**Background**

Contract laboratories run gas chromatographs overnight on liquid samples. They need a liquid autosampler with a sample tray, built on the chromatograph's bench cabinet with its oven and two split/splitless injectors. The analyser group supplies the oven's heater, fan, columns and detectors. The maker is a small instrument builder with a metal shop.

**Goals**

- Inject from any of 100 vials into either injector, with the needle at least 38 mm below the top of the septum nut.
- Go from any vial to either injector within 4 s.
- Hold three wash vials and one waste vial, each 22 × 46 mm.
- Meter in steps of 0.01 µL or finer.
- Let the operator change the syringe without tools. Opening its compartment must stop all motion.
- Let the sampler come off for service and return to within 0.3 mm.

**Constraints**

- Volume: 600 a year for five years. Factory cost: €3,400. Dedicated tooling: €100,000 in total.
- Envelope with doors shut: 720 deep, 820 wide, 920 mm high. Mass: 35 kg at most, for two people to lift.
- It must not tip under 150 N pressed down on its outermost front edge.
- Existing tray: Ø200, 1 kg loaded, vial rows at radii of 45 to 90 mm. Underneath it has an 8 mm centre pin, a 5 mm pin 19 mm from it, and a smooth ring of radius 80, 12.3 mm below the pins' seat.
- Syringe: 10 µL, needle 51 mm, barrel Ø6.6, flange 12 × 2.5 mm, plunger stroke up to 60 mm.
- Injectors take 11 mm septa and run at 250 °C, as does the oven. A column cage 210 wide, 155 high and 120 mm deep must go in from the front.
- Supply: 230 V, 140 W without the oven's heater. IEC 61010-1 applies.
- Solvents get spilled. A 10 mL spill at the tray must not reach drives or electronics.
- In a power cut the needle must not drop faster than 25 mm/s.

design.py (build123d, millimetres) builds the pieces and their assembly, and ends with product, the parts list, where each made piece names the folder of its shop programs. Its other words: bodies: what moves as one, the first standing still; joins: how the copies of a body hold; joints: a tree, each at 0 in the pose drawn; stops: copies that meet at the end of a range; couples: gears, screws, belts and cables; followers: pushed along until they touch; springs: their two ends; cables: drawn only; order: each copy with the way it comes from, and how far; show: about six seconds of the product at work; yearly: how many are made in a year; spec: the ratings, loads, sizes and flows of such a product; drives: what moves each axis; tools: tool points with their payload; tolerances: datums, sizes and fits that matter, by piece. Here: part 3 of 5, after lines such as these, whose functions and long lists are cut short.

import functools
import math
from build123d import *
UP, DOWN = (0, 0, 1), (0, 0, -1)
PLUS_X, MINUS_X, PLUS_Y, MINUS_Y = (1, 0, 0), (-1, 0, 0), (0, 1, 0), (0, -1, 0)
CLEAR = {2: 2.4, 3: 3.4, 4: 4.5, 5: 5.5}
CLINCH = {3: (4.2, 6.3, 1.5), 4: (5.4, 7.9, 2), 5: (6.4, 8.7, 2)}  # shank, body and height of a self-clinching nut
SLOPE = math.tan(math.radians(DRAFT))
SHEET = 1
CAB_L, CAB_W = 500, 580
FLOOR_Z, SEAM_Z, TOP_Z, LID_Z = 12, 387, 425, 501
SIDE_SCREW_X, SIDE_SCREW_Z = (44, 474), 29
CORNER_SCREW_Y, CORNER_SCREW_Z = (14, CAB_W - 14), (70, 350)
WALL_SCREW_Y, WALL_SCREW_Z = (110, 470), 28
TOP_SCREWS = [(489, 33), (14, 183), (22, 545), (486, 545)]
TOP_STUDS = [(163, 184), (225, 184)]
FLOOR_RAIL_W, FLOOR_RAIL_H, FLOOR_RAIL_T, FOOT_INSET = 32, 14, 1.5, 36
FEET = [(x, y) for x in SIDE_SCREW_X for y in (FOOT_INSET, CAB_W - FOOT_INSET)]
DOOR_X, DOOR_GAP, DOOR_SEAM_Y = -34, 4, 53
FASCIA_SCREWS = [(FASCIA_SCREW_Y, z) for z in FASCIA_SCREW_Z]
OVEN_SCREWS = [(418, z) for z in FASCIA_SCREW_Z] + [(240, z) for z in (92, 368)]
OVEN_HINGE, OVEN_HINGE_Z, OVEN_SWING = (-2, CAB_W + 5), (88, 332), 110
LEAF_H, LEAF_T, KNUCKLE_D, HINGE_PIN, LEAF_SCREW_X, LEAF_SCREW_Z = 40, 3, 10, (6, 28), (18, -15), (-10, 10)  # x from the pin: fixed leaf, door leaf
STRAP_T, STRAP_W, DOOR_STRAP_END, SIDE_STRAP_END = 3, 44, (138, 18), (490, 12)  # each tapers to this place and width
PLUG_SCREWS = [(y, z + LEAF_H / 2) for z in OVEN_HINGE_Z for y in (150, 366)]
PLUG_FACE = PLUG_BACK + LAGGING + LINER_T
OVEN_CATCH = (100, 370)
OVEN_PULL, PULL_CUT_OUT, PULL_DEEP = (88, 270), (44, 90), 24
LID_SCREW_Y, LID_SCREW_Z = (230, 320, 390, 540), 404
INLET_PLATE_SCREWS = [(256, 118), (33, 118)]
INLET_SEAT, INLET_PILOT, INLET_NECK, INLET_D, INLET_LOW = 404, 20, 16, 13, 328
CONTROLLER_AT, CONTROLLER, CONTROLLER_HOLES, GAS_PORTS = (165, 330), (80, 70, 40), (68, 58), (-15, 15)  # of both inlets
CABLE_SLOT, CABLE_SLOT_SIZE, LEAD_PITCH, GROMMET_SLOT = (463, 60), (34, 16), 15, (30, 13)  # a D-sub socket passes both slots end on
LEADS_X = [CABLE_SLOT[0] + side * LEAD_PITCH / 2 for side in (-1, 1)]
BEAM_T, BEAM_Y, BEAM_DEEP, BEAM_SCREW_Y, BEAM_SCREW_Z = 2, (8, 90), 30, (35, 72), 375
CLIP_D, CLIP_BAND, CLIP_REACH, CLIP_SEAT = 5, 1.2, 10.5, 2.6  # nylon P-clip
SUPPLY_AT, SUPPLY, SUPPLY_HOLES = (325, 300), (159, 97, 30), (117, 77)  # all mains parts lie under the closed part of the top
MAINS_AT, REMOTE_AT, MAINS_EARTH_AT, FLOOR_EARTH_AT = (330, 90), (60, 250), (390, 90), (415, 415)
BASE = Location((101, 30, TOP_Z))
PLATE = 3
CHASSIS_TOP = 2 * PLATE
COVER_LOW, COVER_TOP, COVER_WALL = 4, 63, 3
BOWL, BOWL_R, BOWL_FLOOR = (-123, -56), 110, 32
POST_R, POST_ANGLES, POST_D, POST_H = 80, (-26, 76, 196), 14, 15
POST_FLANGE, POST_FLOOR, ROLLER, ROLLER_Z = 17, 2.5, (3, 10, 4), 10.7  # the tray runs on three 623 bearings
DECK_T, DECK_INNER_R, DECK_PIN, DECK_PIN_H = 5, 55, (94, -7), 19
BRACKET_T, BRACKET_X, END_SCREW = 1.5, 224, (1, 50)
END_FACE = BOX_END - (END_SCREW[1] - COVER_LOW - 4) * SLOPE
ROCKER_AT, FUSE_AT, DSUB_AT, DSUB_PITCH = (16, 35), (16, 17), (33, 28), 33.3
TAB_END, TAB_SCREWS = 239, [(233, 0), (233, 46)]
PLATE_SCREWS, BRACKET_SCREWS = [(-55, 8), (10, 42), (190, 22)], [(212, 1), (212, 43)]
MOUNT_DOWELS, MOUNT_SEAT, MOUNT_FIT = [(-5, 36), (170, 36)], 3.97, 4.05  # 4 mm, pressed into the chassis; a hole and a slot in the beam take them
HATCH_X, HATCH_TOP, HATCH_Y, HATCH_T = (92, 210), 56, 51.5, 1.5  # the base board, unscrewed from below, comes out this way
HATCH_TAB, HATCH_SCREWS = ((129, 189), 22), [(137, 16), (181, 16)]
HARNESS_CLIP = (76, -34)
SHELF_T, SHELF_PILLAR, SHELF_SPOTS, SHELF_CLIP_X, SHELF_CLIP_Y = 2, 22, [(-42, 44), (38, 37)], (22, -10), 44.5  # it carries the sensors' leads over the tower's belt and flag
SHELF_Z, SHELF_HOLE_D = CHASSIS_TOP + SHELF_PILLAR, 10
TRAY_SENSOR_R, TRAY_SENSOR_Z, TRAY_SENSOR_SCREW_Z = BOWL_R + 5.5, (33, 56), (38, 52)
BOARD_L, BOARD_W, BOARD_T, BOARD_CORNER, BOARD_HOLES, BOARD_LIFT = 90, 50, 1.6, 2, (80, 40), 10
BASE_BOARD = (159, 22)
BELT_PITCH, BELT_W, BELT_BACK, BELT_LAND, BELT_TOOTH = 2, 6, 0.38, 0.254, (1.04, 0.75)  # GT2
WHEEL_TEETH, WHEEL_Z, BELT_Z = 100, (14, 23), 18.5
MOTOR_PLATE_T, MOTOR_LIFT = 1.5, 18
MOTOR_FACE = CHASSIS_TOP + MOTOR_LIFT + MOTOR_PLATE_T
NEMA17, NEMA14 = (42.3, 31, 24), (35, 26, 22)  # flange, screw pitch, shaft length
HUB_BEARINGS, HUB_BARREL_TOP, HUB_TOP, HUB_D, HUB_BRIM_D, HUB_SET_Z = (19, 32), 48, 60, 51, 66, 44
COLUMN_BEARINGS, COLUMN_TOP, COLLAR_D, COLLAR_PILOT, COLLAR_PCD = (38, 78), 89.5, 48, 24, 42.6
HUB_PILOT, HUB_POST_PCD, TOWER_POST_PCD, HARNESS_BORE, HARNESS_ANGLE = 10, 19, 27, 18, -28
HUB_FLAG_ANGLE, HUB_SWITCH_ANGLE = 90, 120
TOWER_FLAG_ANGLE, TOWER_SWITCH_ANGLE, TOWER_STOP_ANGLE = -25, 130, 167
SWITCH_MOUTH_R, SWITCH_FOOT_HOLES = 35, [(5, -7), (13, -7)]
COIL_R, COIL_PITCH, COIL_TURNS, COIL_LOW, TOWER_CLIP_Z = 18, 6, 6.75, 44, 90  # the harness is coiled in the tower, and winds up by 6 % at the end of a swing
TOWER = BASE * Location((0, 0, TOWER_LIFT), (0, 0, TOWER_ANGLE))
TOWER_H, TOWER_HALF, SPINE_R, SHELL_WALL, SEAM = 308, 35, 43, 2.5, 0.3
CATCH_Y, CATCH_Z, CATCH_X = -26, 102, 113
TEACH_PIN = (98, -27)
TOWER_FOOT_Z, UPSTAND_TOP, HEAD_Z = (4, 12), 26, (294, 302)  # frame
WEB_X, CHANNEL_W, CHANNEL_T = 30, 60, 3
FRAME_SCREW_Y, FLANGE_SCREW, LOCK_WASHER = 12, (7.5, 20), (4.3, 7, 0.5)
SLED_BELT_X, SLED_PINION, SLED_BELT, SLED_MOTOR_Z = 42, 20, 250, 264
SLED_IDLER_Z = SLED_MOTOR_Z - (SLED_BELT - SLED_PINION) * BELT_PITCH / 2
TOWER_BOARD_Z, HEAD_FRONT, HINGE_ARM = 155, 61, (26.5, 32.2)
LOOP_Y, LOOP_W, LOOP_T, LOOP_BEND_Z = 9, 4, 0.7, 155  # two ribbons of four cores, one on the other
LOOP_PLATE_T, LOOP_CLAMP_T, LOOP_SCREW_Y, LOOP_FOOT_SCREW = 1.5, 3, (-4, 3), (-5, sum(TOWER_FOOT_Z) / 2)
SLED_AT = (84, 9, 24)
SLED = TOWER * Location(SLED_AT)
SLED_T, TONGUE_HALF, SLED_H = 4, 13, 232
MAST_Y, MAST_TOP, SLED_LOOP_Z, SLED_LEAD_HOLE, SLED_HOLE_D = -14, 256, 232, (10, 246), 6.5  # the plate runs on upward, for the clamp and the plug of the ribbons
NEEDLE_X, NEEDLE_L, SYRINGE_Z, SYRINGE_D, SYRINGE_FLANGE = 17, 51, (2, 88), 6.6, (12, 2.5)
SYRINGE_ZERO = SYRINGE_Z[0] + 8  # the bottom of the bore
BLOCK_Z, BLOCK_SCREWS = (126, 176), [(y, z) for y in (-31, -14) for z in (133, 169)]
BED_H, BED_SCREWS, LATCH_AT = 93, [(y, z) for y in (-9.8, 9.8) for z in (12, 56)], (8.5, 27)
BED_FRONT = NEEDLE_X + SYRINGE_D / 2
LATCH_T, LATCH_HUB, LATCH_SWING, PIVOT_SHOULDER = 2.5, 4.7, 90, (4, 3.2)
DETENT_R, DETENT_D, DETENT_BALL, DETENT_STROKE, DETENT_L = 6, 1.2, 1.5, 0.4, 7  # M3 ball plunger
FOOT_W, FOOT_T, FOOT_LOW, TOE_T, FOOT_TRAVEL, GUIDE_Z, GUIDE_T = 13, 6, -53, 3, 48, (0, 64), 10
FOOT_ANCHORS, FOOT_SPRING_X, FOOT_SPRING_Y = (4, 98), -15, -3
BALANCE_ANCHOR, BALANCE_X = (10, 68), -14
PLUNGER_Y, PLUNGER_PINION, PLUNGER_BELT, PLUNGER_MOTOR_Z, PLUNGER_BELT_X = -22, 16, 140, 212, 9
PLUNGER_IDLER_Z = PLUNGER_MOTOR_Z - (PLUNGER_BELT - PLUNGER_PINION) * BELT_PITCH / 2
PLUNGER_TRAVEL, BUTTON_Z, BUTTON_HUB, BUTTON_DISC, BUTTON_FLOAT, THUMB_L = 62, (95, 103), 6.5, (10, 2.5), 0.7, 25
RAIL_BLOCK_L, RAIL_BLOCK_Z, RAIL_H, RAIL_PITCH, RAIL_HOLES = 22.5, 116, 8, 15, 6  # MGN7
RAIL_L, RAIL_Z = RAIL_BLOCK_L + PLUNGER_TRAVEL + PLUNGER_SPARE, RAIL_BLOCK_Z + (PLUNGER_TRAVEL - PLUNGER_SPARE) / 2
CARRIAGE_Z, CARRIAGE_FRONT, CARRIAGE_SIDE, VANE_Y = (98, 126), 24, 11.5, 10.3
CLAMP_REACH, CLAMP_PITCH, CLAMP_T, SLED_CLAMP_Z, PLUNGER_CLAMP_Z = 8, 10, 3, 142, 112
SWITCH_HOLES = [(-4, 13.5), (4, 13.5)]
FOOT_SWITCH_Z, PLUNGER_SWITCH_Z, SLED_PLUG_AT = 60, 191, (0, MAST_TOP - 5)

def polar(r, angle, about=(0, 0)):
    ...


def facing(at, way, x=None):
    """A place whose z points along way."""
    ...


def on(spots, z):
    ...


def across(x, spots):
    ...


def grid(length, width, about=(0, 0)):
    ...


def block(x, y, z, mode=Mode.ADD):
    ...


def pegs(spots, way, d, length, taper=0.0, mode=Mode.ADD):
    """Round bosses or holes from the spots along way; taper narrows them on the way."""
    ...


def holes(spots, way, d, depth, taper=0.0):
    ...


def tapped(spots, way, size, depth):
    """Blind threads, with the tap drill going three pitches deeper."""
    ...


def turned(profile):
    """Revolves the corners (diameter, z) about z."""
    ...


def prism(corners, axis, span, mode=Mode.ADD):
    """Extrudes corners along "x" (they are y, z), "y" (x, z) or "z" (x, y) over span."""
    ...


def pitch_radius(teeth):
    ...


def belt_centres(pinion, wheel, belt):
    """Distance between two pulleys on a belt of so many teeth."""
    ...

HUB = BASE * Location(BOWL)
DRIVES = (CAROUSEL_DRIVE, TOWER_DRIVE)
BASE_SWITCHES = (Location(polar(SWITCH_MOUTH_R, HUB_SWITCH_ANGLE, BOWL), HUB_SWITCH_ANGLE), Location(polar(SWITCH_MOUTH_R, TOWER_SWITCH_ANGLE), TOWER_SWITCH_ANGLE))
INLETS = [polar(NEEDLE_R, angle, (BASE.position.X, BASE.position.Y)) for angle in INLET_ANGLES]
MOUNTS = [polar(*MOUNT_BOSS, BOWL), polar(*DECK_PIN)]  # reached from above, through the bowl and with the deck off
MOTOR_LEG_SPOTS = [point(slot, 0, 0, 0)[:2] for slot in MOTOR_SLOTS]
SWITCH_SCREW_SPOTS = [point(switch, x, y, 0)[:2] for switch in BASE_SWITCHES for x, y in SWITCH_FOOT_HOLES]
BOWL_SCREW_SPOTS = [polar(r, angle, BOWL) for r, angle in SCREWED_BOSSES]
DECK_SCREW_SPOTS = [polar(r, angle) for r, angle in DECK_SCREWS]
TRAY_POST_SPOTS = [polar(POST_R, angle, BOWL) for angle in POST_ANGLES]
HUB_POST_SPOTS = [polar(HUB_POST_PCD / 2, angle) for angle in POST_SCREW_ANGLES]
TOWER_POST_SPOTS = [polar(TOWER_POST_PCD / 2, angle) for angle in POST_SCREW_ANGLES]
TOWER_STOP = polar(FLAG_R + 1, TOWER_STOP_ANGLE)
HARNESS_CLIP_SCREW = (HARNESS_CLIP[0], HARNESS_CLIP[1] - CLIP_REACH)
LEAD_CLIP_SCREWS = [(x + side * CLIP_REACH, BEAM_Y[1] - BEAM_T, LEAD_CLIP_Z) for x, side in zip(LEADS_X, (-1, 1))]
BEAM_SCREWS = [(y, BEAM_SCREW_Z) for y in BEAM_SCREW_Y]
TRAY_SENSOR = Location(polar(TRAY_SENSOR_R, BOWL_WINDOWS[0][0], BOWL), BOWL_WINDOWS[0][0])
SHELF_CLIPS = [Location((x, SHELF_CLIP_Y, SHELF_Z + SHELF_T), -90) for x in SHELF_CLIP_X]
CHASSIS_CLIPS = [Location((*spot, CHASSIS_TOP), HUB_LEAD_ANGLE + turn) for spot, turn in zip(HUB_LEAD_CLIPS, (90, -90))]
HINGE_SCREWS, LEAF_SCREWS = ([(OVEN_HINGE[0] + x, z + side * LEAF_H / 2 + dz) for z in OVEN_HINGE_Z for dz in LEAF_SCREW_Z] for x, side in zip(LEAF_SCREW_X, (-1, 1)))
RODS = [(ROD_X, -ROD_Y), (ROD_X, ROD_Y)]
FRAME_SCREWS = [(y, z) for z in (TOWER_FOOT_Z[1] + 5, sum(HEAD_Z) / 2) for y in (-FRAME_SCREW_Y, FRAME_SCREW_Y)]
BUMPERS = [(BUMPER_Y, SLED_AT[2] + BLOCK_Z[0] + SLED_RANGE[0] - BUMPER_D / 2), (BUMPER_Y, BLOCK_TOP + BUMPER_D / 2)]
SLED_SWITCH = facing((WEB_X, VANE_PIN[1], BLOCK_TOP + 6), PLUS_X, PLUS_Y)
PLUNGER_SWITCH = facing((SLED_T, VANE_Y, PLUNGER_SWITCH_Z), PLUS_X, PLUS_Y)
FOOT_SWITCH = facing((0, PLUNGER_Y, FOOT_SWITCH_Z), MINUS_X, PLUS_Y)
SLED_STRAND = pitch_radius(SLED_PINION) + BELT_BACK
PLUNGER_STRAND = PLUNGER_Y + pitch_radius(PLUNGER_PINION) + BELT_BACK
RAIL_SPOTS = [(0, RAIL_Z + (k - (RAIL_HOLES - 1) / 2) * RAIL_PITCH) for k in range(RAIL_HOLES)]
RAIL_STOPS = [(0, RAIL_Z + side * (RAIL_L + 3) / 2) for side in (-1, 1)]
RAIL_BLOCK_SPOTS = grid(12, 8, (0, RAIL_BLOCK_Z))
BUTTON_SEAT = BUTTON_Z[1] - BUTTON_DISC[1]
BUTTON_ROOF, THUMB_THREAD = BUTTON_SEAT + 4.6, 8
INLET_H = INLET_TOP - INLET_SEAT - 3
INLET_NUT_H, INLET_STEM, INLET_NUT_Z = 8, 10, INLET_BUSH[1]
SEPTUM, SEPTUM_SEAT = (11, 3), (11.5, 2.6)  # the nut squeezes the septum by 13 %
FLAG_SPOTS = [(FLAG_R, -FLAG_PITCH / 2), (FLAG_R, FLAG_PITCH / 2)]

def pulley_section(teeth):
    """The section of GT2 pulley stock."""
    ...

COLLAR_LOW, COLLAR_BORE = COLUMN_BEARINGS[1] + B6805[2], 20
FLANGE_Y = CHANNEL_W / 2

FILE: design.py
def make_plunger_carriage():
    """The button floats sideways in a T-slot, so the barrel alone lines the plunger up; the thumb screw then clamps it from above."""
    seat, (low, high) = SLED_T + RAIL_H, CARRIAGE_Z
    neck, wide, roof = BUTTON_HUB / 2 + BUTTON_FLOAT, BUTTON_DISC[0] / 2 + BUTTON_FLOAT + 2.2, BUTTON_ROOF
    slot = [(neck, low - 1), (neck, BUTTON_SEAT), (wide, BUTTON_SEAT, 2.2), (wide, roof, 2.2)]
    with BuildPart() as carriage:
        block((seat, CARRIAGE_FRONT), (PLUNGER_STRAND, CARRIAGE_SIDE), (low, high))
        block((PLUNGER_BELT_X - 3.2, seat), (PLUNGER_STRAND, -VANE_Y + 1), (low, high))  # behind the belt
        block((SLED_T + 1.2, seat), (VANE_Y - 1.2, CARRIAGE_SIDE), (low, high))
        block((SLED_T + 1.2, seat - 2), (VANE_Y - 1.2, CARRIAGE_SIDE), (high, high + 7))  # the vane stands behind the thumb screw's head, which fingers take from both sides
        prism(slot + [(-y, *rest) for y, *rest in slot[::-1]], "x", (seat, CARRIAGE_FRONT), Mode.SUBTRACT)
        holes(across(CARRIAGE_FRONT, RAIL_BLOCK_SPOTS), MINUS_X, CLEAR[2], CARRIAGE_FRONT - seat)
        holes(across(CARRIAGE_FRONT, RAIL_BLOCK_SPOTS), MINUS_X, 4.2, CARRIAGE_FRONT - seat - 8)
        holes([(NEEDLE_X, 0, roof)], UP, CLEAR[3], high - roof - THUMB_THREAD)
        holes([(NEEDLE_X, 0, high)], DOWN, 3, THUMB_THREAD)
        tapped([(PLUNGER_BELT_X + CLAMP_REACH, PLUNGER_STRAND, PLUNGER_CLAMP_Z + dz * CLAMP_PITCH / 2) for dz in (-1, 1)], PLUS_Y, 3, 6)
    return carriage.part


def make_belt_clamp():
    """Its heel lies on z = 0, and seven grooves take the belt's teeth."""
    heel, gap = BELT_W / 2 + 1.5, BELT_BACK + BELT_LAND - 0.05
    with BuildPart() as clamp:
        block((-BELT_W / 2 - 0.2, CLAMP_REACH + 3), (-8, 8), (0, CLAMP_T))
        block((-BELT_W, heel), (-8, 8), (0, gap), Mode.SUBTRACT)
        with BuildSketch():
            with GridLocations(0, BELT_PITCH, 1, 7):
                SlotOverall(BELT_W + 2.6, 1.3)
        extrude(amount=gap + 0.8, mode=Mode.SUBTRACT)
        holes([(CLAMP_REACH, side * CLAMP_PITCH / 2, 0) for side in (-1, 1)], UP, CLEAR[3], CLAMP_T)
    return clamp.part


ANCHOR_D = 4
# The foot spring pulls 3 to 7 N. The balance spring pulls 3.5 to 9 N against the sled's 6.5 N. Their hooks bear about 40 % of the wire's strength.
FOOT_SPRING = dict(wire=0.7, outer=9, active_coils=54, free_length=53.7, fitted_length=FOOT_ANCHORS[1] - FOOT_ANCHORS[0] - ANCHOR_D)
BALANCE_SPRING = dict(wire=0.85, outer=12, active_coils=90, free_length=98, fitted_length=sum(HEAD_Z) / 2 - SLED_AT[2] - BALANCE_ANCHOR[1] - ANCHOR_D)


def coil(spring):
    with BuildPart() as tube:
        pegs([(0, 0, 0)], UP, spring["outer"], spring["fitted_length"])
        holes([(0, 0, 0)], UP, spring["outer"] - 2 * spring["wire"], spring["fitted_length"])
    return tube.part


def make_foot_spring():
    return coil(FOOT_SPRING)


def make_balance_spring():
    return coil(BALANCE_SPRING)


# ---------------------------------------------------------------- bought parts

def hexagon(z, across_flats, height, mode=Mode.ADD):
    prism([polar(across_flats / math.sqrt(3), 60 * k) for k in range(6)], "z", (z, z + height), mode)


def cross_recess(top, d):
    for size in ((d / 2, d / 9), (d / 9, d / 2)):
        block((-size[0], size[0]), (-size[1], size[1]), (top - d / 2, top + 1), Mode.SUBTRACT)


@functools.cache
def make_screw(name):
    """A standard screw by its name, such as ISO4762 M3x8."""
    kind, size = name.split()
    d, length = map(float, size.lstrip("M").split("x"))
    shank = [(0, -length), (0.77 * d, -length), (d, 0.12 * d - length)]
    with BuildPart() as screw:
        if kind == "ISO4762":
            head = {2: 3.8, 3: 5.5, 4: 7}[d]
            turned(shank + [(d, 0), (head, 0), (head, 0.9 * d), (head - d / 6, d), (0, d)])
            hexagon(0.45 * d, 0.8 * d, d, Mode.SUBTRACT)
        elif kind == "ISO10642":
            turned(shank + [(d, -0.62 * d), (2.24 * d, 0), (0, 0)])
            hexagon(-0.44 * d, 0.66 * d, d, Mode.SUBTRACT)
        elif kind == "ISO4026":
            turned(shank + [(d, 0), (0, 0)])
            hexagon(-0.52 * d, d / 2, d, Mode.SUBTRACT)
        else:
            head, high = {3: (5.6, 2.4), 4: (8, 3.1), 5: (9.5, 3.7), 2.9: (5.5, 2.4), 4.2: (8, 3.5)}[d]
            if kind == "TAPPING":
                shank = [(0, -length), (0.2 * d, -length), (d, 0.8 * d - length)]
            turned(shank + [(d, 0), (head, 0), (head, high, 0.55 * high), (0, high)])
            cross_recess(high, d)
    return screw.part


def make_ring(bore, outside, high):
    """Washers, bushes, magnets, rods and dowels."""
    with BuildPart() as ring:
        pegs([(0, 0, 0)], UP, outside, high)
        if bore:
            holes([(0, 0, 0)], UP, bore, high)
    return ring.part


def make_nut(size, across_flats, high):
    """Nuts and hexagon pillars."""
    with BuildPart() as nut:
        hexagon(0, across_flats, high)
        holes([(0, 0, 0)], UP, size, high)
    return nut.part


def make_clinch_stud(d, length):
    """Its flush head lies on z = 0."""
    with BuildPart() as stud:
        turned([(0, 0), (d, 0), (d, length - 0.12 * d), (0.77 * d, length), (0, length)])
    return stud.part


def make_clinch_nut(size):
    shank, body, high = CLINCH[size]
    with BuildPart() as nut:
        turned([(size, -0.9), (shank, -0.9), (shank, 0), (body, 0), (body, high), (size, high)])
    return nut.part


FLANGE_NUT_H, TAG_T = 4.6, 0.75


def make_flange_nut():
    """M4, serrated underneath."""
    with BuildPart() as nut:
        turned([(0, 0), (10, 0), (10, 0.8), (7, 1.5), (0, 1.5)])
        hexagon(0, 7, FLANGE_NUT_H)
        holes([(0, 0, 0)], UP, 4, FLANGE_NUT_H)
    return nut.part


def make_ring_terminal():
    """The wire leaves along +x."""
    with BuildPart() as tag:
        pegs([(0, 0, 0)], UP, 8, TAG_T)
        block((0, 7.5), (-1.4, 1.4), (0, TAG_T))
        pegs([(7, 0, 1.65)], PLUS_X, 4.3, 10)
        holes([(17, 0, 1.65)], MINUS_X, 3.3, 6)
        holes([(0, 0, 0)], UP, 4.3, TAG_T)
    return tag.part


def make_p_clip():
    """The cable runs along y over the origin, and the screw is at +x."""
    axis = (0, -5, CLIP_D / 2 + CLIP_BAND)
    with BuildPart() as clip:
        pegs([axis], PLUS_Y, CLIP_D + 2 * CLIP_BAND, 10)
        prism([(0, -5), (CLIP_REACH + 5, -5, 4), (CLIP_REACH + 5, 5, 4), (0, 5)], "z", (0, CLIP_SEAT))
        holes([axis], PLUS_Y, CLIP_D, 10)
        holes([(CLIP_REACH, 0, 0)], UP, 4.4, CLIP_SEAT)
    return clip.part


def make_grommet():
    """Split, so that it closes round both leads; the beam's upper face lies on z = 0."""
    lip = [size - 0.6 for size in CABLE_SLOT_SIZE]
    with BuildPart() as grommet:
        for z, size, high in ((0, lip, 1.5), (-BEAM_T, GROMMET_SLOT, BEAM_T), (-BEAM_T - 1.5, lip, 1.5)):
            with BuildSketch(Plane.XY.offset(z)):
                SlotOverall(*size)
            extrude(amount=high)
        for side in (-1, 1):
            holes([(side * LEAD_PITCH / 2, 0, 2)], DOWN, CLIP_D, 6)
            block((side * LEAD_PITCH / 2, side * lip[0]), (-0.1, 0.1), (-4, 2), Mode.SUBTRACT)
    return grommet.part


def make_round_grommet(hole, panel):
    """Split; the panel's upper face lies on z = 0."""
    bore, lip = hole - 3, hole + 3
    with BuildPart() as grommet:
        turned([(bore, -panel - 1), (lip, -panel - 1), (lip, -panel), (hole, -panel), (hole, 0), (lip, 0), (lip, 1), (bore, 1)])
        block((0, lip), (-0.1, 0.1), (-panel - 1, 1), Mode.SUBTRACT)
    return grommet.part


def make_harness_grip():
    """A split rubber bush, which grips the harness in the top of the post; its flange lies on z = 0."""
    with BuildPart() as grip:
        turned([(CLIP_D, -10), (HARNESS_BORE - 1.5, -10), (HARNESS_BORE, -9), (HARNESS_BORE, 0), (23, 0), (23, 1.5, 0.5), (CLIP_D + 2, 1.5), (CLIP_D, 0)])
        block((0, 12), (-0.1, 0.1), (-10, 2), Mode.SUBTRACT)
    return grip.part


def make_cap_nut():
    """DIN 1587, M10."""
    with BuildPart() as nut:
        turned([(0, 0), (15.2, 0), (15.2, 20, 7.5), (0, 20)])
        hexagon(0, 16, 8)
        holes([(0, 0, 0)], UP, 10, 12)
    return nut.part


def make_oven_pull():
    """Its flange lies on z = 0; fingers go in at -x and hook behind the lip."""
    wide, long = (size - 0.4 for size in PULL_CUT_OUT)
    with BuildPart() as pull:
        for z, grow, high, mode in ((0, 8, 2, Mode.ADD), (-PULL_DEEP, 0, PULL_DEEP, Mode.ADD), (2 - PULL_DEEP, -4, PULL_DEEP - 2, Mode.SUBTRACT)):
            with BuildSketch(Plane.XY.offset(z)):
                RectangleRounded(wide + grow, long + grow, 4 + grow / 2)
            extrude(amount=high, mode=mode)
        prism([(x, y, 2) for x, y in ((2 - wide / 2, 2 - long / 2), (6, 2 - long / 2), (6, long / 2 - 2), (2 - wide / 2, long / 2 - 2))], "z", (0, 2), Mode.SUBTRACT)
        for side in (-1, 1):
            prism([(side * (wide / 2 - 0.3), -1.1), (side * (wide / 2 + 0.9), -1.1), (side * (wide / 2 - 0.3), -8)], "y", (-15, 15))
    return pull.part


def make_detent_body():
    """Its nose lies on z = 0, and the rolled rim keeps the ball in."""
    with BuildPart() as body:
        turned([(0, -DETENT_L), (2.5, -DETENT_L), (3, 0.25 - DETENT_L), (3, -0.25), (2.5, 0), (1.45, 0), (1.45, -0.1), (DETENT_BALL + 0.1, -0.1), (DETENT_BALL + 0.1, -4.3), (0, -4.3)])
        block((-2, 2), (-0.2, 0.2), (-DETENT_L, 0.5 - DETENT_L), Mode.SUBTRACT)
    return body.part


def make_detent_ball():
    with BuildPart() as ball:
        with Locations((0, 0, DETENT_STROKE - DETENT_BALL / 2)):
            Sphere(DETENT_BALL / 2)
    return ball.part


def make_harness_bush():
    """Lines the way through collar and tower foot; its flange lies on z = 0."""
    with BuildPart() as bush:
        turned([(HARNESS_BORE, -16), (COLLAR_BORE - 0.9, -16), (COLLAR_BORE, -15.2), (COLLAR_BORE, 0), (26, 0), (26, 1, 0.2), (HARNESS_BORE + 0.6, 1), (HARNESS_BORE, 0.7)])
    return bush.part


def make_pivot_screw():
    """Its shoulder seats on z = 0."""
    d, high = PIVOT_SHOULDER
    with BuildPart() as screw:
        turned([(0, -6), (2.3, -6), (3, -5.6), (3, 0), (d, 0), (d, high), (7, high), (7, high + 1.8, 0.8), (0, high + 1.8)])
        block((-4, 4), (-0.4, 0.4), (high + 0.9, high + 2), Mode.SUBTRACT)
    return screw.part


def raceway(bearing, play, mode):
    pegs([(0, 0, bearing[2] / 2 - 1.5 - play)], UP, bearing[3] + 1.6 + 2 * play, 3 + 2 * play, mode=mode)


def make_bearing_inner(bearing):
    with BuildPart() as ring:
        pegs([(0, 0, 0)], UP, bearing[3], bearing[2])
        raceway(bearing, 0, Mode.ADD)
        holes([(0, 0, 0)], UP, bearing[0], bearing[2])
    return ring.part


def make_bearing_outer(bearing):
    with BuildPart() as ring:
        pegs([(0, 0, 0)], UP, bearing[1], bearing[2])
        raceway(bearing, 0.05, Mode.SUBTRACT)
        holes([(0, 0, 0)], UP, bearing[3] + 0.1, bearing[2])
    return ring.part


def make_circlip(groove, t, width, lug):
    """DIN 471, sprung into its groove."""
    with BuildPart() as clip:
        with BuildSketch():
            with Locations((0, 0.2 * width)):
                Circle(groove / 2 + 0.8 * width)
            Rectangle(0.5 * groove, groove, align=(Align.CENTER, Align.MAX))
            Circle(groove / 2 + lug, mode=Mode.INTERSECT)
            Circle(groove / 2, mode=Mode.SUBTRACT)
            Rectangle(0.17 * groove, groove, align=(Align.CENTER, Align.MAX), mode=Mode.SUBTRACT)
        extrude(amount=t)
    return clip.part


def make_motor(frame, length):
    """Hybrid stepper: flange on z = 0, shaft toward +z, socket at -y."""
    side, pitch, _ = frame
    with BuildPart() as motor:
        for top, tall, corner in ((0, 8, 4), (-8, length - 17, 5.5), (9 - length, 9, 4)):
            h = side / 2
            prism([(-h, corner - h), (corner - h, -h), (h - corner, -h), (h, corner - h), (h, h - corner), (h - corner, h), (corner - h, h), (-h, h - corner)], "z", (top - tall, top))
        pegs([(0, 0, 0)], UP, 22, 2)
        holes([(0, 0, 2)], DOWN, 5.1, length - 1)
        holes([(0, 0, -7)], DOWN, 0.62 * side + 0.4, length - 14)
        holes(on(grid(pitch, pitch), 0), DOWN, 3, 4.5)
        block((-5, 5), (-side / 2, 4 - side / 2), (2.5 - length, 6.5 - length), Mode.SUBTRACT)
    return motor.part


def make_rotor(frame, length):
    side, _, shaft = frame
    with BuildPart() as rotor:
        pegs([(0, 0, 1.1 - length)], UP, 5, shaft + length - 1.1)
        pegs([(0, 0, -7.1)], DOWN, 0.62 * side, length - 14.2)
        block((2, 3), (-3, 3), (4, shaft), Mode.SUBTRACT)  # flat for the set screw
    return rotor.part


def toothed_rim(teeth, z):
    """Flanges and GT2 teeth for a 6 mm belt, 9 wide from z."""
    extrude(Pos(0, 0, z + 1) * pulley_section(teeth), 7, dir=UP)
    pegs([(0, 0, z), (0, 0, z + 8)], UP, 0.8 * teeth, 1)


def make_pulley(teeth):
    with BuildPart() as pulley:
        pegs([(0, 0, 0)], UP, 0.8 * teeth, 7)
        toothed_rim(teeth, 7)
        holes([(0, 0, 0)], UP, 5, 16)
        holes([(0, 0, 3.5)], PLUS_X, 3, 10)
    return pulley.part


def make_idler_wheel(teeth):
    with BuildPart() as wheel:
        toothed_rim(teeth, -4.5)
        holes([(0, 0, -4.5)], UP, 0.35 * teeth + 0.1, 9)
    return wheel.part


IDLER_TOP = 5.6


def make_idler_sleeve(teeth, size, stand):
    """The idler's inner race, long enough to stand the wheel off its plate."""
    d = 0.35 * teeth
    with BuildPart() as sleeve:
        turned([(size + 0.1, -stand), (d + 1.5, -stand), (d + 1.5, -4.6), (d, -4.6), (d, 4.6), (d + 1.5, 4.6), (d + 1.5, IDLER_TOP), (size + 0.1, IDLER_TOP)])
    return sleeve.part


def make_belt(pinion, wheel, teeth):
    """GT2 belt round a pinion at the origin and a wheel on -x."""
    r1, r2, c = pitch_radius(pinion), pitch_radius(wheel), belt_centres(pinion, wheel, teeth)
    wrap = math.pi / 2 - math.asin((r2 - r1) / c)
    run = c * math.sin(wrap)

    def spot(s, h):
        side, s = math.copysign(1, s), abs(s)
        if s < r1 * wrap:
            return (r1 + h) * math.cos(s / r1), side * (r1 + h) * math.sin(s / r1)
        if (s := s - r1 * wrap) < run:
            return (r1 + h) * math.cos(wrap) - s * math.sin(wrap), side * ((r1 + h) * math.sin(wrap) + s * math.cos(wrap))
        turn = wrap + (s - run) / r2
        return (r2 + h) * math.cos(turn) - c, side * (r2 + h) * math.sin(turn)

    tooth = [(-BELT_TOOTH[0] / 2, 0), (0, BELT_TOOTH[1]), (BELT_TOOTH[0] / 2, 0)]
    arcs = [[spot(k * BELT_PITCH + s, -BELT_LAND - depth) for s, depth in tooth] for k in range(-teeth // 2, teeth // 2)]
    inside = [edge for arc, following in zip(arcs, arcs[1:] + arcs) for edge in (Edge.make_three_point_arc(*arc), Edge.make_line(arc[2], following[0]))]
    a, b = spot(r1 * wrap, BELT_BACK), spot(r1 * wrap + run, BELT_BACK)
    with BuildPart() as belt:
        with BuildSketch():
            with BuildLine():
                Line(a, b)
                ThreePointArc(b, (-c - r2 - BELT_BACK, 0), (b[0], -b[1]))
                Line((b[0], -b[1]), (a[0], -a[1]))
                ThreePointArc((a[0], -a[1]), (r1 + BELT_BACK, 0), a)
            make_face()
            add(Face(Wire(inside)), mode=Mode.SUBTRACT)
        extrude(amount=BELT_W / 2, both=True)
    return belt.part


def make_rail():
    with BuildPart() as rail:
        prism([(side * y, z) for side, half in ((1, RAIL_SECTION), (-1, RAIL_SECTION[::-1])) for y, z in half], "x", (-RAIL_L / 2, RAIL_L / 2))
        spots = [(z - RAIL_Z, 0, 4.8) for _, z in RAIL_SPOTS]
        holes(spots, DOWN, 2.4, 4.8)
        holes(spots, DOWN, 4.2, 2.3)
    return rail.part


RAIL_SECTION = [(3.5, 0), (3.5, 2.2), (2.9, 2.8), (2.9, 3.3), (3.5, 3.8), (3.5, 4.8)]


def make_rail_block():
    with BuildPart() as runner:
        block((-6.75, 6.75), (-8.5, 8.5), (1.5, RAIL_H))
        block((-RAIL_BLOCK_L / 2, RAIL_BLOCK_L / 2), (-8.25, 8.25), (1.5, RAIL_H - 0.3))
        prism([(side * (y + 0.05), z + 0.05) for side, half in ((1, RAIL_SECTION), (-1, RAIL_SECTION[::-1])) for y, z in half], "x", (-12, 12), Mode.SUBTRACT)
        holes(on(grid(8, 12), RAIL_H), DOWN, 2, 2.5)
    return runner.part

def make_fork_switch():
    """Slotted optical switch that lies on z = 0, its mouth at the origin."""
    with BuildPart() as switch:
        block((-6.7, 6.7), (0, 16), (0, 6))
        block((-3, 3), (0, 6), (0, 6), Mode.SUBTRACT)
        holes(on(SWITCH_HOLES, 0), UP, 3.2, 6)
    return switch.part


def make_upright_switch():
    """The same switch on an angle foot, its mouth toward -x."""
    with BuildPart() as switch:
        block((0, 16), (-3, 3), (0, 14.2))
        block((0, 6), (-3, 3), (4.5, 10.5), Mode.SUBTRACT)
        block((1.5, 16), (-10.5, 0), (0, 2))
        holes(on(SWITCH_FOOT_HOLES, 0), UP, 3.2, 2)
    return switch.part


def make_tray_sensor():
    """Reflective sensor that looks along -x; its back lies on x = 0, with two threaded inserts."""
    low, high = TRAY_SENSOR_Z
    with BuildPart() as sensor:
        block((-5, 0), (-5.5, 5.5), TRAY_SENSOR_Z)
        pegs([(-5, 0, low + 7), (-5, 0, high - 8)], MINUS_X, 4, 0.6)
        holes([(0, 0, z) for z in TRAY_SENSOR_SCREW_Z], MINUS_X, 3, 4)
    return sensor.part


def make_box(x, y, z):
    with BuildPart() as box:
        block(x, y, z)
    return box.part


def make_sled_plug():
    with BuildPart() as plug:
        block((-7, 0), (-4, 4), (-4, 4))
        block((-6, 0), (-4, 4), (-13, -4))
        holes([(0, 0, 0)], MINUS_X, 3.2, 7)
        block((-2 * LOOP_T - 0.2, 0), (-LOOP_W / 2 - 0.2, LOOP_W / 2 + 0.2), (-13, -9), Mode.SUBTRACT)
    return plug.part


def make_rubber_foot(d, high, size, seat):
    with BuildPart() as foot:
        turned([(size + 0.3, 0), (d, 0), (d - (4 if high > 8 else 0), high, 0.1 * high), (2.2 * size, high), (2.2 * size, seat), (size + 0.3, seat)])
    return foot.part


ANCHORS = {"Guide anchor": (5, 3.6), "Spring anchor": (9, 5.8), "Sled anchor": (14, 3.6)}  # reach to the groove for the hook, and length of the stud


def make_spring_anchor(reach, stud):
    with BuildPart() as anchor:
        turned([(0, -stud), (3, -stud), (3, 0), (ANCHOR_D, 0), (ANCHOR_D, reach - 0.6), (2.8, reach - 0.6), (2.8, reach + 0.6), (5.5, reach + 0.6), (5.5, reach + 2), (0, reach + 2)])
        block((-3, 3), (-0.3, 0.3), (reach + 1.2, reach + 2), Mode.SUBTRACT)
    return anchor.part


def make_thumb_screw():
    with BuildPart() as screw:
        turned([(0, -THUMB_L), (3, -THUMB_L), (3, 0), (6, 0), (6, 5), (11.4, 5), (12, 5.3), (12, 7.2), (11.4, 7.5), (0, 7.5)])
    return screw.part


def make_syringe_barrel():
    (low, top), (flange, t) = SYRINGE_Z, SYRINGE_FLANGE
    with BuildPart() as glass:
        turned([(0, low), (SYRINGE_D - 1.5, low), (SYRINGE_D, low + 1), (SYRINGE_D, top - t), (flange, top - t), (flange, top), (0.7, top), (0.7, SYRINGE_ZERO), (0, SYRINGE_ZERO)])
    return glass.part


def make_syringe_needle():
    with BuildPart() as needle:  # 26s gauge, 51 long, bevelled
        pegs([(0, 0, 0)], DOWN, 0.47, NEEDLE_L)
        prism([(-0.15, -NEEDLE_L), (0.3, -NEEDLE_L), (0.3, 2 - NEEDLE_L)], "y", (-1, 1), Mode.SUBTRACT)
    return needle.part


def make_syringe_plunger():
    low, top = BUTTON_Z
    with BuildPart() as plunger:
        turned([(0, SYRINGE_ZERO), (0.6, SYRINGE_ZERO), (0.6, low), (BUTTON_HUB, low), (BUTTON_HUB, BUTTON_SEAT), (BUTTON_DISC[0], BUTTON_SEAT), (BUTTON_DISC[0], top, 0.6), (0, top)])
    return plunger.part


def make_rocker():
    with BuildPart() as rocker:
        block((-10.5, 10.5), (-7.5, 7.5), (0, 2))
        block((-9.5, 9.5), (-6.35, 6.35), (-11, 0))
        prism([(-8.3, 2), (8.3, 2), (8.3, 5.1), (-8.3, 3.1)], "y", (-5, 5))
        for x in (-3.5, 3.5):
            block((x - 0.4, x + 0.4), (-2.4, 2.4), (-17.1, -11))
    return rocker.part


def make_fuse_holder():
    """For a TR5 plug-in fuse, which is changed from outside; two solder tags."""
    with BuildPart() as holder:
        turned([(0, -11), (10, -11), (10, 0), (12, 0), (12, 1.5), (8.5, 1.5), (8.5, 3.5, 0.8), (0, 3.5)])
        for x in (-2.5, 2.5):
            block((x - 0.25, x + 0.25), (-1, 1), (-15, -11))
    return holder.part


DSUB_SPOTS = [(-DSUB_PITCH / 2, 0), (DSUB_PITCH / 2, 0)]


def dsub_shell(z, grow, mode=Mode.ADD):
    prism([(-12.6 - grow, -4.1 - grow, 2), (12.6 + grow, -4.1 - grow, 2), (11.2 + grow, 4.1 + grow, 2), (-11.2 - grow, 4.1 + grow, 2)], "z", z, mode)


def make_dsub_socket():
    """15-pin D-sub, shell A; its flange lies behind the panel, on z = 0."""
    with BuildPart() as socket:
        prism([(x, y, 1) for x, y in ((-19.6, -6.25), (19.6, -6.25), (19.6, 6.25), (-19.6, 6.25))], "z", (-1, 0))
        dsub_shell((-9, 6.2), 0)
        pegs(on(DSUB_SPOTS, 0), DOWN, 5.4, 5)
        holes(on(DSUB_SPOTS, 0), DOWN, 3, 5)
    return socket.part


JACK_POST_H, HOOD_L = 5, 46


def make_jack_post():
    with BuildPart() as post:
        hexagon(0, 4.75, JACK_POST_H)
        pegs([(0, 0, 0)], DOWN, 3, 5.5)
        holes([(0, 0, JACK_POST_H)], DOWN, 3, 4.2)
    return post.part


def make_dsub_plug():
    """Die-cast hood; its face lies on z = 0 and the cables leave along +z."""
    with BuildPart() as plug:
        prism([(-20.5, 0), (20.5, 0), (20.5, 30, 3), (11, HOOD_L, 4), (-11, HOOD_L, 4), (-20.5, 30, 3)], "y", (-7.5, 7.5))
        dsub_shell((-4.5, 0), 0.7)
        dsub_shell((-4.5, 0), 0.1, Mode.SUBTRACT)
        holes(on(DSUB_SPOTS, 0), UP, 3.2, HOOD_L)
        holes(on(DSUB_SPOTS, 30), UP, 5, HOOD_L)
        for side in (-1, 1):  # the hood's screws and label panels
            holes([(x * k, side * 7.5, z) for k in (-1, 1) for x, z in ((8, 41), (8, 34), (13, 33))], (0, -side, 0), 4.2, 1.5)
            block((-16, 16), (side * 7.1, side * 7.5), (4, 16), Mode.SUBTRACT)
        holes([(-3, 0, HOOD_L), (3, 0, HOOD_L)], DOWN, 5.7, 2)
    return plug.part


def make_jack_screw():
    with BuildPart() as screw:
        turned([(0, -33.4), (3, -33.4), (3, 0), (4.4, 0), (4.4, 28), (0, 28)])
        block((-3, 3), (-0.4, 0.4), (25, 28), Mode.SUBTRACT)
    return screw.part


def make_supply():
    end, half, high = SUPPLY[0] / 2, SUPPLY[1] / 2, SUPPLY[2]
    with BuildPart() as supply:
        block((-end, end - 17), (-half, half), (0, high))
        block((end - 17, end), (-half, half), (0, 6))
        block((end - 15.5, end - 2.5), (-34, 34), (6, 18))  # terminals
        block((end - 17, end), (-36, 36), (20, 21))  # their cover
        holes(on(grid(*SUPPLY_HOLES), 0), UP, 3, 3)  # screws may enter 2
    return supply.part


def make_gas_controller():
    """Its back lies on z = 0, where the unions for the carrier gas and the vent stand out; the inlets' lines leave its front."""
    wide, high, deep = CONTROLLER
    with BuildPart() as unit:
        block((-wide / 2, wide / 2), (-high / 2, high / 2), (-deep, 0))
        pegs([(x, 0, 0) for x in GAS_PORTS], UP, 8, 12)
        holes([(x, 0, 12) for x in GAS_PORTS], DOWN, 3.2, 10)
        holes(on(grid(*CONTROLLER_HOLES), 0), DOWN, 3, 6)
    return unit.part


def make_mains_inlet():
    with BuildPart() as inlet:
        block((-15.3, 15.3), (-17.3, 17.3), (0, 2.5))
        block((-13.6, 13.6), (-15.6, 15.6), (-24, 0))
        prism([(-12.3, -3.3), (12.3, -3.3), (12.3, 8.3), (7.3, 13.3), (-7.3, 13.3), (-12.3, 8.3)], "z", (-14, 2.5), Mode.SUBTRACT)
        for x, y in ((-7, 3), (7, 3), (0, 7)):
            block((x - 1, x + 1), (y - 2, y + 2), (-32, 1))
        for side in (-1, 1):
            prism([(side * 13.3, -1.1), (side * 14.5, -1.1), (side * 13.3, -8)], "y", (-4, 4))
    return inlet.part


def make_hinge_fixed():
    """Lift-off hinge: the lower leaf with the pin and a stop at 110 degrees."""
    r, x = KNUCKLE_D / 2, LEAF_SCREW_X[0]
    with BuildPart() as leaf:
        block((0, x + 12), (-r, LEAF_T - r), (-LEAF_H, 0))
        pegs([(0, 0, -LEAF_H)], UP, KNUCKLE_D, LEAF_H)
        pegs([(0, 0, 0)], UP, HINGE_PIN[0] - 0.1, HINGE_PIN[1])
        with Locations(Rot(0, 0, 180 - OVEN_SWING)):
            block((0, r + 11), (-r + 0.5, r - LEAF_T), (-10, 0))
            block((r + 0.5, r + 11), (-r + 0.5, r - LEAF_T), (0, 5))
        holes([(x, -r, z - LEAF_H / 2) for z in LEAF_SCREW_Z], PLUS_Y, CLEAR[5], LEAF_T)
    return leaf.part


def make_hinge_moving():
    r, x = KNUCKLE_D / 2, LEAF_SCREW_X[1]
    with BuildPart() as leaf:
        block((x - 12, 0), (-r, LEAF_T - r), (0, LEAF_H))
        pegs([(0, 0, 0)], UP, KNUCKLE_D, LEAF_H)
        holes([(0, 0, 0)], UP, HINGE_PIN[0], HINGE_PIN[1] + 1)
        holes([(x, -r, z + LEAF_H / 2) for z in LEAF_SCREW_Z], PLUS_Y, CLEAR[5], LEAF_T)
    return leaf.part


def make_door_catch():
    with BuildPart() as catch:
        turned([(4, 0), (12, 0), (12, 26), (20, 26), (20, -DOOR_X), (0, -DOOR_X), (0, 9), (4, 9)])
    return catch.part


# ---------------------------------------------------------------- where the copies stand

WORLD = Location()


def seats(frame, spots, way):
    return [frame * facing(spot, way) for spot in spots]


def sides(x):
    """The same spots on both sides of the cabinet."""
    return [facing((at, y, SIDE_SCREW_Z), way) for y, way in x for at in SIDE_SCREW_X]


def ends(inset, spots):
    """The same spots on the front and on the back of the cabinet."""
    return seats(WORLD, across(inset, spots), MINUS_X) + seats(WORLD, across(CAB_L - inset, spots), PLUS_X)


BASE_ROTORS = [BASE * drive * Location((0, 0, MOTOR_FACE), (180, 0, 0)) for drive in DRIVES]
MOTORS = [rotor * Rot(0, 0, 90) for rotor in BASE_ROTORS]
MOTORS += [TOWER * facing((WEB_X - CHANNEL_T, 0, SLED_MOTOR_Z), PLUS_X, PLUS_Y), SLED * facing((0, PLUNGER_Y, PLUNGER_MOTOR_Z), PLUS_X, MINUS_Y)]
BELTS = [BASE * drive * Pos(0, 0, BELT_Z) for drive in DRIVES]
BELTS += [TOWER * facing((SLED_BELT_X, 0, SLED_MOTOR_Z), PLUS_X, UP), SLED * facing((PLUNGER_BELT_X, PLUNGER_Y, PLUNGER_MOTOR_Z), PLUS_X, UP)]
PULLEY_REACH = 11.5  # from the end of the hub to the middle of the teeth
PULLEYS = [belt * Pos(0, 0, -PULLEY_REACH) for belt in BELTS[:2]]
PULLEYS += [TOWER * facing((SLED_BELT_X - PULLEY_REACH, 0, SLED_MOTOR_Z), PLUS_X, PLUS_Y), SLED * facing((PLUNGER_BELT_X + PULLEY_REACH, PLUNGER_Y, PLUNGER_MOTOR_Z), MINUS_X, MINUS_Y)]
IDLERS = [TOWER * facing((SLED_BELT_X, 0, SLED_IDLER_Z), PLUS_X, UP), SLED * facing((PLUNGER_BELT_X, PLUNGER_Y, PLUNGER_IDLER_Z), PLUS_X, UP)]
CLAMPS = [TOWER * facing((SLED_BELT_X, SLED_STRAND, SLED_AT[2] + SLED_CLAMP_Z), MINUS_Y, MINUS_X), SLED * facing((PLUNGER_BELT_X, PLUNGER_STRAND, PLUNGER_CLAMP_Z), MINUS_Y, PLUS_X)]
BOARDS = [BASE * Pos(*BASE_BOARD, CHASSIS_TOP + BOARD_LIFT), TOWER * facing((WEB_X - CHANNEL_T - BOARD_LIFT, 0, TOWER_BOARD_Z), MINUS_X, DOWN)]
FLAGS = [HUB * Location((0, 0, WHEEL_Z[0]), HUB_FLAG_ANGLE), BASE * Location((0, 0, WHEEL_Z[0]), TOWER_FLAG_ANGLE)]
HOME_SWITCHES = [BASE * switch * Pos(0, 0, CHASSIS_TOP) for switch in BASE_SWITCHES]
FORK_SWITCHES = [TOWER * SLED_SWITCH, SLED * PLUNGER_SWITCH, SLED * FOOT_SWITCH]
BUFFERS = seats(TOWER, across(WEB_X, BUMPERS), PLUS_X)
STOP = BASE * Pos(*TOWER_STOP, CHASSIS_TOP)
EARTHS = [facing((CAB_L - 2 * SHEET, *MAINS_EARTH_AT), MINUS_X, MINUS_Y), facing((*FLOOR_EARTH_AT, FLOOR_Z + SHEET), UP, (-1, -1, 0))]
TAGS = [earth * Location((0, 0, FLANGE_NUT_H + k * TAG_T), k * turn) for earth, turn in zip(EARTHS, (-100, 120)) for k in (0, 1)]
CLIPS = [facing((x, *LEAD_CLIP_SCREWS[0][1:]), MINUS_Y, (side, 0, 0)) for x, side in zip(LEADS_X, (-1, 1))]
CLIPS += [BASE * facing((*HARNESS_CLIP, CHASSIS_TOP), UP, MINUS_Y), TOWER * facing((WEB_X - CHANNEL_T, 0, TOWER_CLIP_Z), MINUS_X, UP)]
CLIPS += [BASE * clip for clip in SHELF_CLIPS + CHASSIS_CLIPS]
CLIP_SEATS = [clip * Pos(CLIP_REACH, 0, CLIP_SEAT) for clip in CLIPS]
FRAME_SEATS = seats(TOWER, across(WEB_X, FRAME_SCREWS[:2]), PLUS_X) + [TOWER * facing((FLANGE_SCREW[0], side * FLANGE_Y, FLANGE_SCREW[1]), (0, side, 0)) for side in (-1, 1)]
FRAME_SEATS += seats(TOWER, across(WEB_X - CHANNEL_T, FRAME_SCREWS[2:]), MINUS_X)
DSUBS = [BASE * facing((BRACKET_X - BRACKET_T, *DSUB_AT), PLUS_X, UP), facing((CAB_L - 2 * SHEET, *REMOTE_AT), PLUS_X, UP)]
HOST_PLUG = DSUBS[0] * Pos(0, 0, BRACKET_T + JACK_POST_H)
MAINS = facing((CAB_L - SHEET, *MAINS_AT), PLUS_X, PLUS_Y)
HINGES = [Pos(*OVEN_HINGE, z) for z in OVEN_HINGE_Z]
SIDE_STRAPS, DOOR_STRAPS = ([Pos(0, 0, z + side * LEAF_H / 2) for z in OVEN_HINGE_Z] for side in (-1, 1))
GAS_CONTROLLER = facing((CAB_L - 2 * SHEET, *CONTROLLER_AT), PLUS_X, PLUS_Y)
SENSOR = BASE * TRAY_SENSOR
FUSE = BASE * facing((BRACKET_X, *FUSE_AT), PLUS_X, PLUS_Y)
TRAY_POSTS = [BASE * Location((*spot, BOWL_FLOOR), angle) for spot, angle in zip(TRAY_POST_SPOTS, POST_ANGLES)]
BLOCK = TOWER * Pos(0, 0, SLED_AT[2] + BLOCK_Z[0])
BLOCK_H, BUSH_L = BLOCK_Z[1] - BLOCK_Z[0], 12
LATCH = SLED * facing((BED_FRONT, *LATCH_AT), PLUS_X, PLUS_Y)
DETENT = LATCH * Pos(0, DETENT_R, -DETENT_STROKE / 4)
SYRINGE = SLED * Pos(NEEDLE_X, 0, 0)
SLED_PLUG = SLED * Pos(0, *SLED_PLUG_AT)
TEACH = TOWER * facing((*TEACH_PIN, -TEACH_PIN[1] * SLOPE), (0, SLOPE, 1), PLUS_X)
KEEPER = TOWER * facing((CATCH_X - 3.1 - (TOWER_HALF - 2 + CATCH_Y) * SLOPE, CATCH_Y, CATCH_Z), (1, SLOPE, 0))
FOOT_SPRING_AT = SLED * Pos(FOOT_SPRING_X, FOOT_SPRING_Y, FOOT_ANCHORS[0] + ANCHOR_D / 2)
BALANCE_SPRING_AT = SLED * Pos(BALANCE_X, BALANCE_ANCHOR[0], BALANCE_ANCHOR[1] + ANCHOR_D / 2)
HEAD_MID, ROD_L = sum(HEAD_Z) / 2, HEAD_Z[1] - TOWER_FOOT_Z[0]
LOOP_CLAMPS = [TOWER * Pos(HEAD_FRONT + LOOP_PLATE_T, 0, 0), SLED * Location((0, LOOP_Y, SLED_LOOP_Z - HEAD_MID), 180)]

PLACES = {
    "Foot": seats(WORLD, on(FEET, FLOOR_Z), DOWN),
    "Floor rail": [Pos(x, 0, FLOOR_Z + SHEET) for x in SIDE_SCREW_X],
    "Bench bracket": [Pos(CAB_L - SHEET, y, 0) for y in WALL_SCREW_Y],
    "Pan nut": seats(WORLD, on(FEET, FLOOR_Z + SHEET + FLOOR_RAIL_T), UP) + sides([(2 * SHEET + FLOOR_RAIL_T, PLUS_Y), (CAB_W - 2 * SHEET - FLOOR_RAIL_T, MINUS_Y)]),
    "Top stud": seats(WORLD, on(TOP_STUDS, TOP_Z), DOWN),  # flush with the top; the analyser's options hang on them
    "Casing nut": seats(WORLD, across(3 * SHEET, OVEN_SCREWS + FASCIA_SCREWS), PLUS_X),
    "Side strap": SIDE_STRAPS,
    "Door strap": DOOR_STRAPS,
    "Strap nut": seats(WORLD, [(x, CAB_W - SHEET - STRAP_T, z) for x, z in HINGE_SCREWS + LEAF_SCREWS], MINUS_Y),
    "Plug standoff": seats(WORLD, across(DOOR_X + SHEET, PLUG_SCREWS), PLUS_X),
    "Mount nut": seats(BASE, on(PLATE_SCREWS, CHASSIS_TOP), UP) + seats(BASE, on(MOUNTS + TAB_SCREWS, -SHEET - BEAM_T), DOWN),
    "Mount dowel": seats(BASE, on(MOUNT_DOWELS, CHASSIS_TOP - 10), UP),
    "Bracket nut": seats(BASE, on(BRACKET_SCREWS, CHASSIS_TOP + BRACKET_T), UP) + seats(BASE, [(BRACKET_X - BRACKET_T, *END_SCREW)], MINUS_X),
    "Flange nut": EARTHS + [earth * Pos(0, 0, FLANGE_NUT_H + 2 * TAG_T) for earth in EARTHS] + CLIP_SEATS[2:3] + seats(TOWER, [(WEB_X - CHANNEL_T, 0, SLED_IDLER_Z)], MINUS_X),
    "Ring terminal": TAGS,
    "Cable clip": CLIPS,
    "Lock washer": FRAME_SEATS,
    "Hinge leaf": HINGES,
    "Door leaf": HINGES,
    "Inlet body": [Pos(*spot, INLET_SEAT) for spot in INLETS],
    "Inlet bush": seats(WORLD, on(INLETS, INLET_SEAT), UP) + seats(WORLD, on(INLETS, INLET_SEAT - BEAM_T), DOWN),
    "Inlet nut": seats(WORLD, on(INLETS, INLET_SEAT + INLET_NUT_Z), UP),
    "Inlet cap": seats(WORLD, on(INLETS, INLET_LOW), DOWN),  # it shuts the stem until a column is fitted
    "Septum": [Pos(*spot, INLET_SEAT + INLET_H - SEPTUM_SEAT[1]) for spot in INLETS],
    "Septum nut": [Pos(*spot, INLET_SEAT + INLET_H) for spot in INLETS],
    "D-sub socket": DSUBS,
    "Jack post": [socket * Pos(*spot, t) for socket, t in zip(DSUBS, (BRACKET_T, SHEET)) for spot in DSUB_SPOTS],
    "Jack screw": [HOST_PLUG * Pos(*spot, 30) for spot in DSUB_SPOTS],
    "Bowl pillar": seats(BASE, on(BOWL_SCREW_SPOTS, CHASSIS_TOP), UP),
    "Deck pillar": seats(BASE, on(DECK_SCREW_SPOTS, CHASSIS_TOP), UP),
    "Shelf pillar": seats(BASE, on(SHELF_SPOTS, CHASSIS_TOP), UP),
    "Motor pillar": seats(BASE, on(MOTOR_LEG_SPOTS, CHASSIS_TOP), UP),
    "Board pillar": [board * Pos(*spot, -BOARD_LIFT) for board in BOARDS for spot in grid(*BOARD_HOLES)],
    "Drive board": BOARDS,
    "Motor plate": [BASE * drive * Pos(0, 0, MOTOR_FACE - MOTOR_PLATE_T) for drive in DRIVES],
    "Base motor": MOTORS[:2],
    "Base rotor": BASE_ROTORS,
    "Pulley 20": PULLEYS[0::2],
    "Pulley 16": PULLEYS[1::2],
    "Hub bearing inner": [HUB * Pos(0, 0, z) for z in HUB_BEARINGS],
    "Hub bearing outer": [HUB * Pos(0, 0, z) for z in HUB_BEARINGS],
    "Column bearing inner": [BASE * Pos(0, 0, z) for z in COLUMN_BEARINGS],
    "Column bearing outer": [BASE * Pos(0, 0, z) for z in COLUMN_BEARINGS],
    "Home flag": FLAGS,
    "Home switch": HOME_SWITCHES,
    "Fork switch": FORK_SWITCHES,
    "Buffer": BUFFERS,
    "Tray post": TRAY_POSTS,
    "Tray roller": [post * facing((-ROLLER[2] / 2, 0, ROLLER_Z), PLUS_X) for post in TRAY_POSTS],
    "Roller pin": [post * facing((6, 0, ROLLER_Z), MINUS_X) for post in TRAY_POSTS],
    "Guide rod": seats(TOWER, on(RODS, TOWER_FOOT_Z[0]), UP),
    "Bush": [BLOCK * Pos(*RODS[0], (BLOCK_H - BUSH_L) / 2), BLOCK * Pos(*RODS[1], 0), BLOCK * Pos(*RODS[1], BLOCK_H - BUSH_L)],
    "Belt clamp": CLAMPS,
    "Loop clamp": LOOP_CLAMPS,
    "Stop pin": seats(SLED, across(0, RAIL_STOPS), PLUS_X),
    "Guide anchor": seats(SLED, [(-GUIDE_T, FOOT_SPRING_Y, FOOT_ANCHORS[0])], MINUS_X),
    "Spring anchor": seats(SLED, [(-FOOT_T - 0.1, FOOT_SPRING_Y, FOOT_ANCHORS[1])], MINUS_X) + seats(TOWER, [(HEAD_FRONT, SLED_AT[1] + BALANCE_ANCHOR[0], HEAD_MID)], PLUS_X),
    "Sled anchor": seats(SLED, [(0, *BALANCE_ANCHOR)], MINUS_X),
}

# Set screws, the plunger idler's screw and the latch's shoulder screw are bought with a locking patch, which their names don't say
SCREWS = {
    "Foot screw": ("ISO7045 M5x10", [foot * Pos(0, 0, 3.4) for foot in PLACES["Foot"]]),
    "Supply screw": ("ISO7045 M3x3", seats(WORLD, on(grid(*SUPPLY_HOLES, SUPPLY_AT), FLOOR_Z), DOWN)),
    "Earth stud": ("ISO7045 M4x14", [earth * facing((0, 0, -SHEET), DOWN) for earth in EARTHS]),
    "Beam screw": ("TAPPING 4.2x9.5", ends(SHEET, BEAM_SCREWS)),
    "Lead clip screw": ("TAPPING 4.2x9.5", CLIP_SEATS[:2]),
    "Wall screw": ("TAPPING 4.2x9.5", seats(WORLD, [(SHEET, y, WALL_SCREW_Z) for y in WALL_SCREW_Y], MINUS_X) + seats(WORLD, [(CAB_L - SHEET + STRAP_T, y, WALL_SCREW_Z) for y in WALL_SCREW_Y], PLUS_X)),  # those at the back hold the bench brackets too
    "Oven screw": ("ISO7045 M4x8", seats(WORLD, across(SHEET, OVEN_SCREWS), MINUS_X)),
    "Plug face screw": ("ISO7045 M4x25", seats(WORLD, across(PLUG_FACE, PLUG_SCREWS), PLUS_X)),
    "Controller screw": ("ISO7045 M3x6", seats(GAS_CONTROLLER, on(grid(*CONTROLLER_HOLES), SHEET), UP)),
    "Catch screw": ("ISO7045 M4x8", seats(WORLD, across(2 * SHEET, [OVEN_CATCH]), PLUS_X)),
    "Side screw": ("ISO7045 M5x10", sides([(0, MINUS_Y), (CAB_W, PLUS_Y)])),
    "Corner screw": ("TAPPING 4.2x9.5", ends(0, [(y, z) for y in CORNER_SCREW_Y for z in CORNER_SCREW_Z])),
    "Top screw": ("TAPPING 4.2x9.5", seats(WORLD, on(TOP_SCREWS, TOP_Z) + on(INLET_PLATE_SCREWS, TOP_Z + SHEET), UP)),
    "Lid screw": ("TAPPING 4.2x9.5", seats(WORLD, [(CAB_L + SHEET, y, LID_SCREW_Z) for y in LID_SCREW_Y], PLUS_X)),
    "Fascia screw": ("ISO7045 M4x8", seats(WORLD, across(0, FASCIA_SCREWS), MINUS_X)),
    "Hinge screw": ("ISO7045 M5x10", seats(WORLD, [(x, CAB_W + LEAF_T, z) for x, z in HINGE_SCREWS], PLUS_Y)),
    "Leaf screw": ("ISO7045 M5x10", seats(WORLD, [(x, CAB_W + LEAF_T, z) for x, z in LEAF_SCREWS], PLUS_Y)),
    "Plate screw": ("ISO10642 M4x10", seats(BASE, on(PLATE_SCREWS, 0), DOWN)),
    "Mount screw": ("ISO4762 M4x12", seats(BASE, on(MOUNTS, CHASSIS_TOP), UP)),
    "Tab screw": ("ISO10642 M4x10", seats(BASE, on(TAB_SCREWS, PLATE), UP)),
    "Bracket screw": ("ISO10642 M3x8", seats(BASE, on(BRACKET_SCREWS, PLATE), DOWN)),
    "Hatch screw": ("ISO7045 M3x5", seats(BASE, [(x, HATCH_Y + HATCH_T, z) for x, z in HATCH_SCREWS], PLUS_Y)),
    "Base clip screw": ("ISO10642 M4x12", seats(BASE, on([HARNESS_CLIP_SCREW], PLATE), DOWN)),
    "Tower clip screw": ("ISO7045 M4x6", CLIP_SEATS[3:4]),
    "Sensor clip screw": ("ISO7045 M4x6", CLIP_SEATS[4:]),
    "Shelf screw": ("ISO7045 M3x6", seats(BASE, on(SHELF_SPOTS, SHELF_Z + SHELF_T), UP)),
    "Post screw": ("ISO10642 M3x10", seats(HUB, on(HUB_POST_SPOTS, PLATE), DOWN) + seats(BASE, on(TOWER_POST_SPOTS, PLATE), DOWN)),
    "Pillar screw": ("ISO10642 M3x8", seats(BASE, on(BOWL_SCREW_SPOTS + DECK_SCREW_SPOTS + SHELF_SPOTS + grid(*BOARD_HOLES, BASE_BOARD), PLATE), DOWN)),
    "Tension screw": ("ISO7045 M3x8", seats(BASE, on(MOTOR_LEG_SPOTS, PLATE), DOWN)),
    "Base board screw": ("ISO7045 M3x6", seats(BOARDS[0], on(grid(*BOARD_HOLES), BOARD_T), UP)),
    "Home switch screw": ("ISO7045 M3x5", seats(BASE, on(SWITCH_SCREW_SPOTS, CHASSIS_TOP + 2), UP)),
    "Buffer screw": ("ISO7045 M3x5", [buffer * Pos(0, 0, 2.2) for buffer in BUFFERS]),
    "Flag screw": ("ISO4762 M3x6", [seat for flag in FLAGS for seat in seats(flag, on(FLAG_SPOTS, -1), DOWN)]),
    "Base motor screw": ("ISO7045 M3x5", [seat for motor in MOTORS[:2] for seat in seats(motor, on(grid(NEMA17[1], NEMA17[1]), MOTOR_PLATE_T), UP)]),
    "Pulley screw": ("ISO4026 M3x4", [pulley * facing((6, 0, 3.5), PLUS_X) for pulley in PULLEYS]),
    "Motor plate screw": ("ISO7045 M3x6", seats(BASE, on(MOTOR_LEG_SPOTS, MOTOR_FACE), UP)),
    "Tray post screw": ("TAPPING 2.9x9.5", seats(BASE, on(TRAY_POST_SPOTS, BOWL_FLOOR + POST_FLOOR), UP)),
    "Sensor screw": ("ISO7045 M3x5", seats(SENSOR, [(SHELF_T, 0, z) for z in TRAY_SENSOR_SCREW_Z], PLUS_X)),
    "Bowl screw": ("ISO7045 M3x12", seats(BASE, on(BOWL_SCREW_SPOTS, BOWL_FLOOR), UP)),
    "End screw": ("ISO10642 M3x8", seats(BASE, [(END_FACE, *END_SCREW)], PLUS_X)),
    "Deck pin screw": ("ISO7045 M3x12", seats(BASE, on([polar(*DECK_PIN)], COVER_TOP), DOWN)),
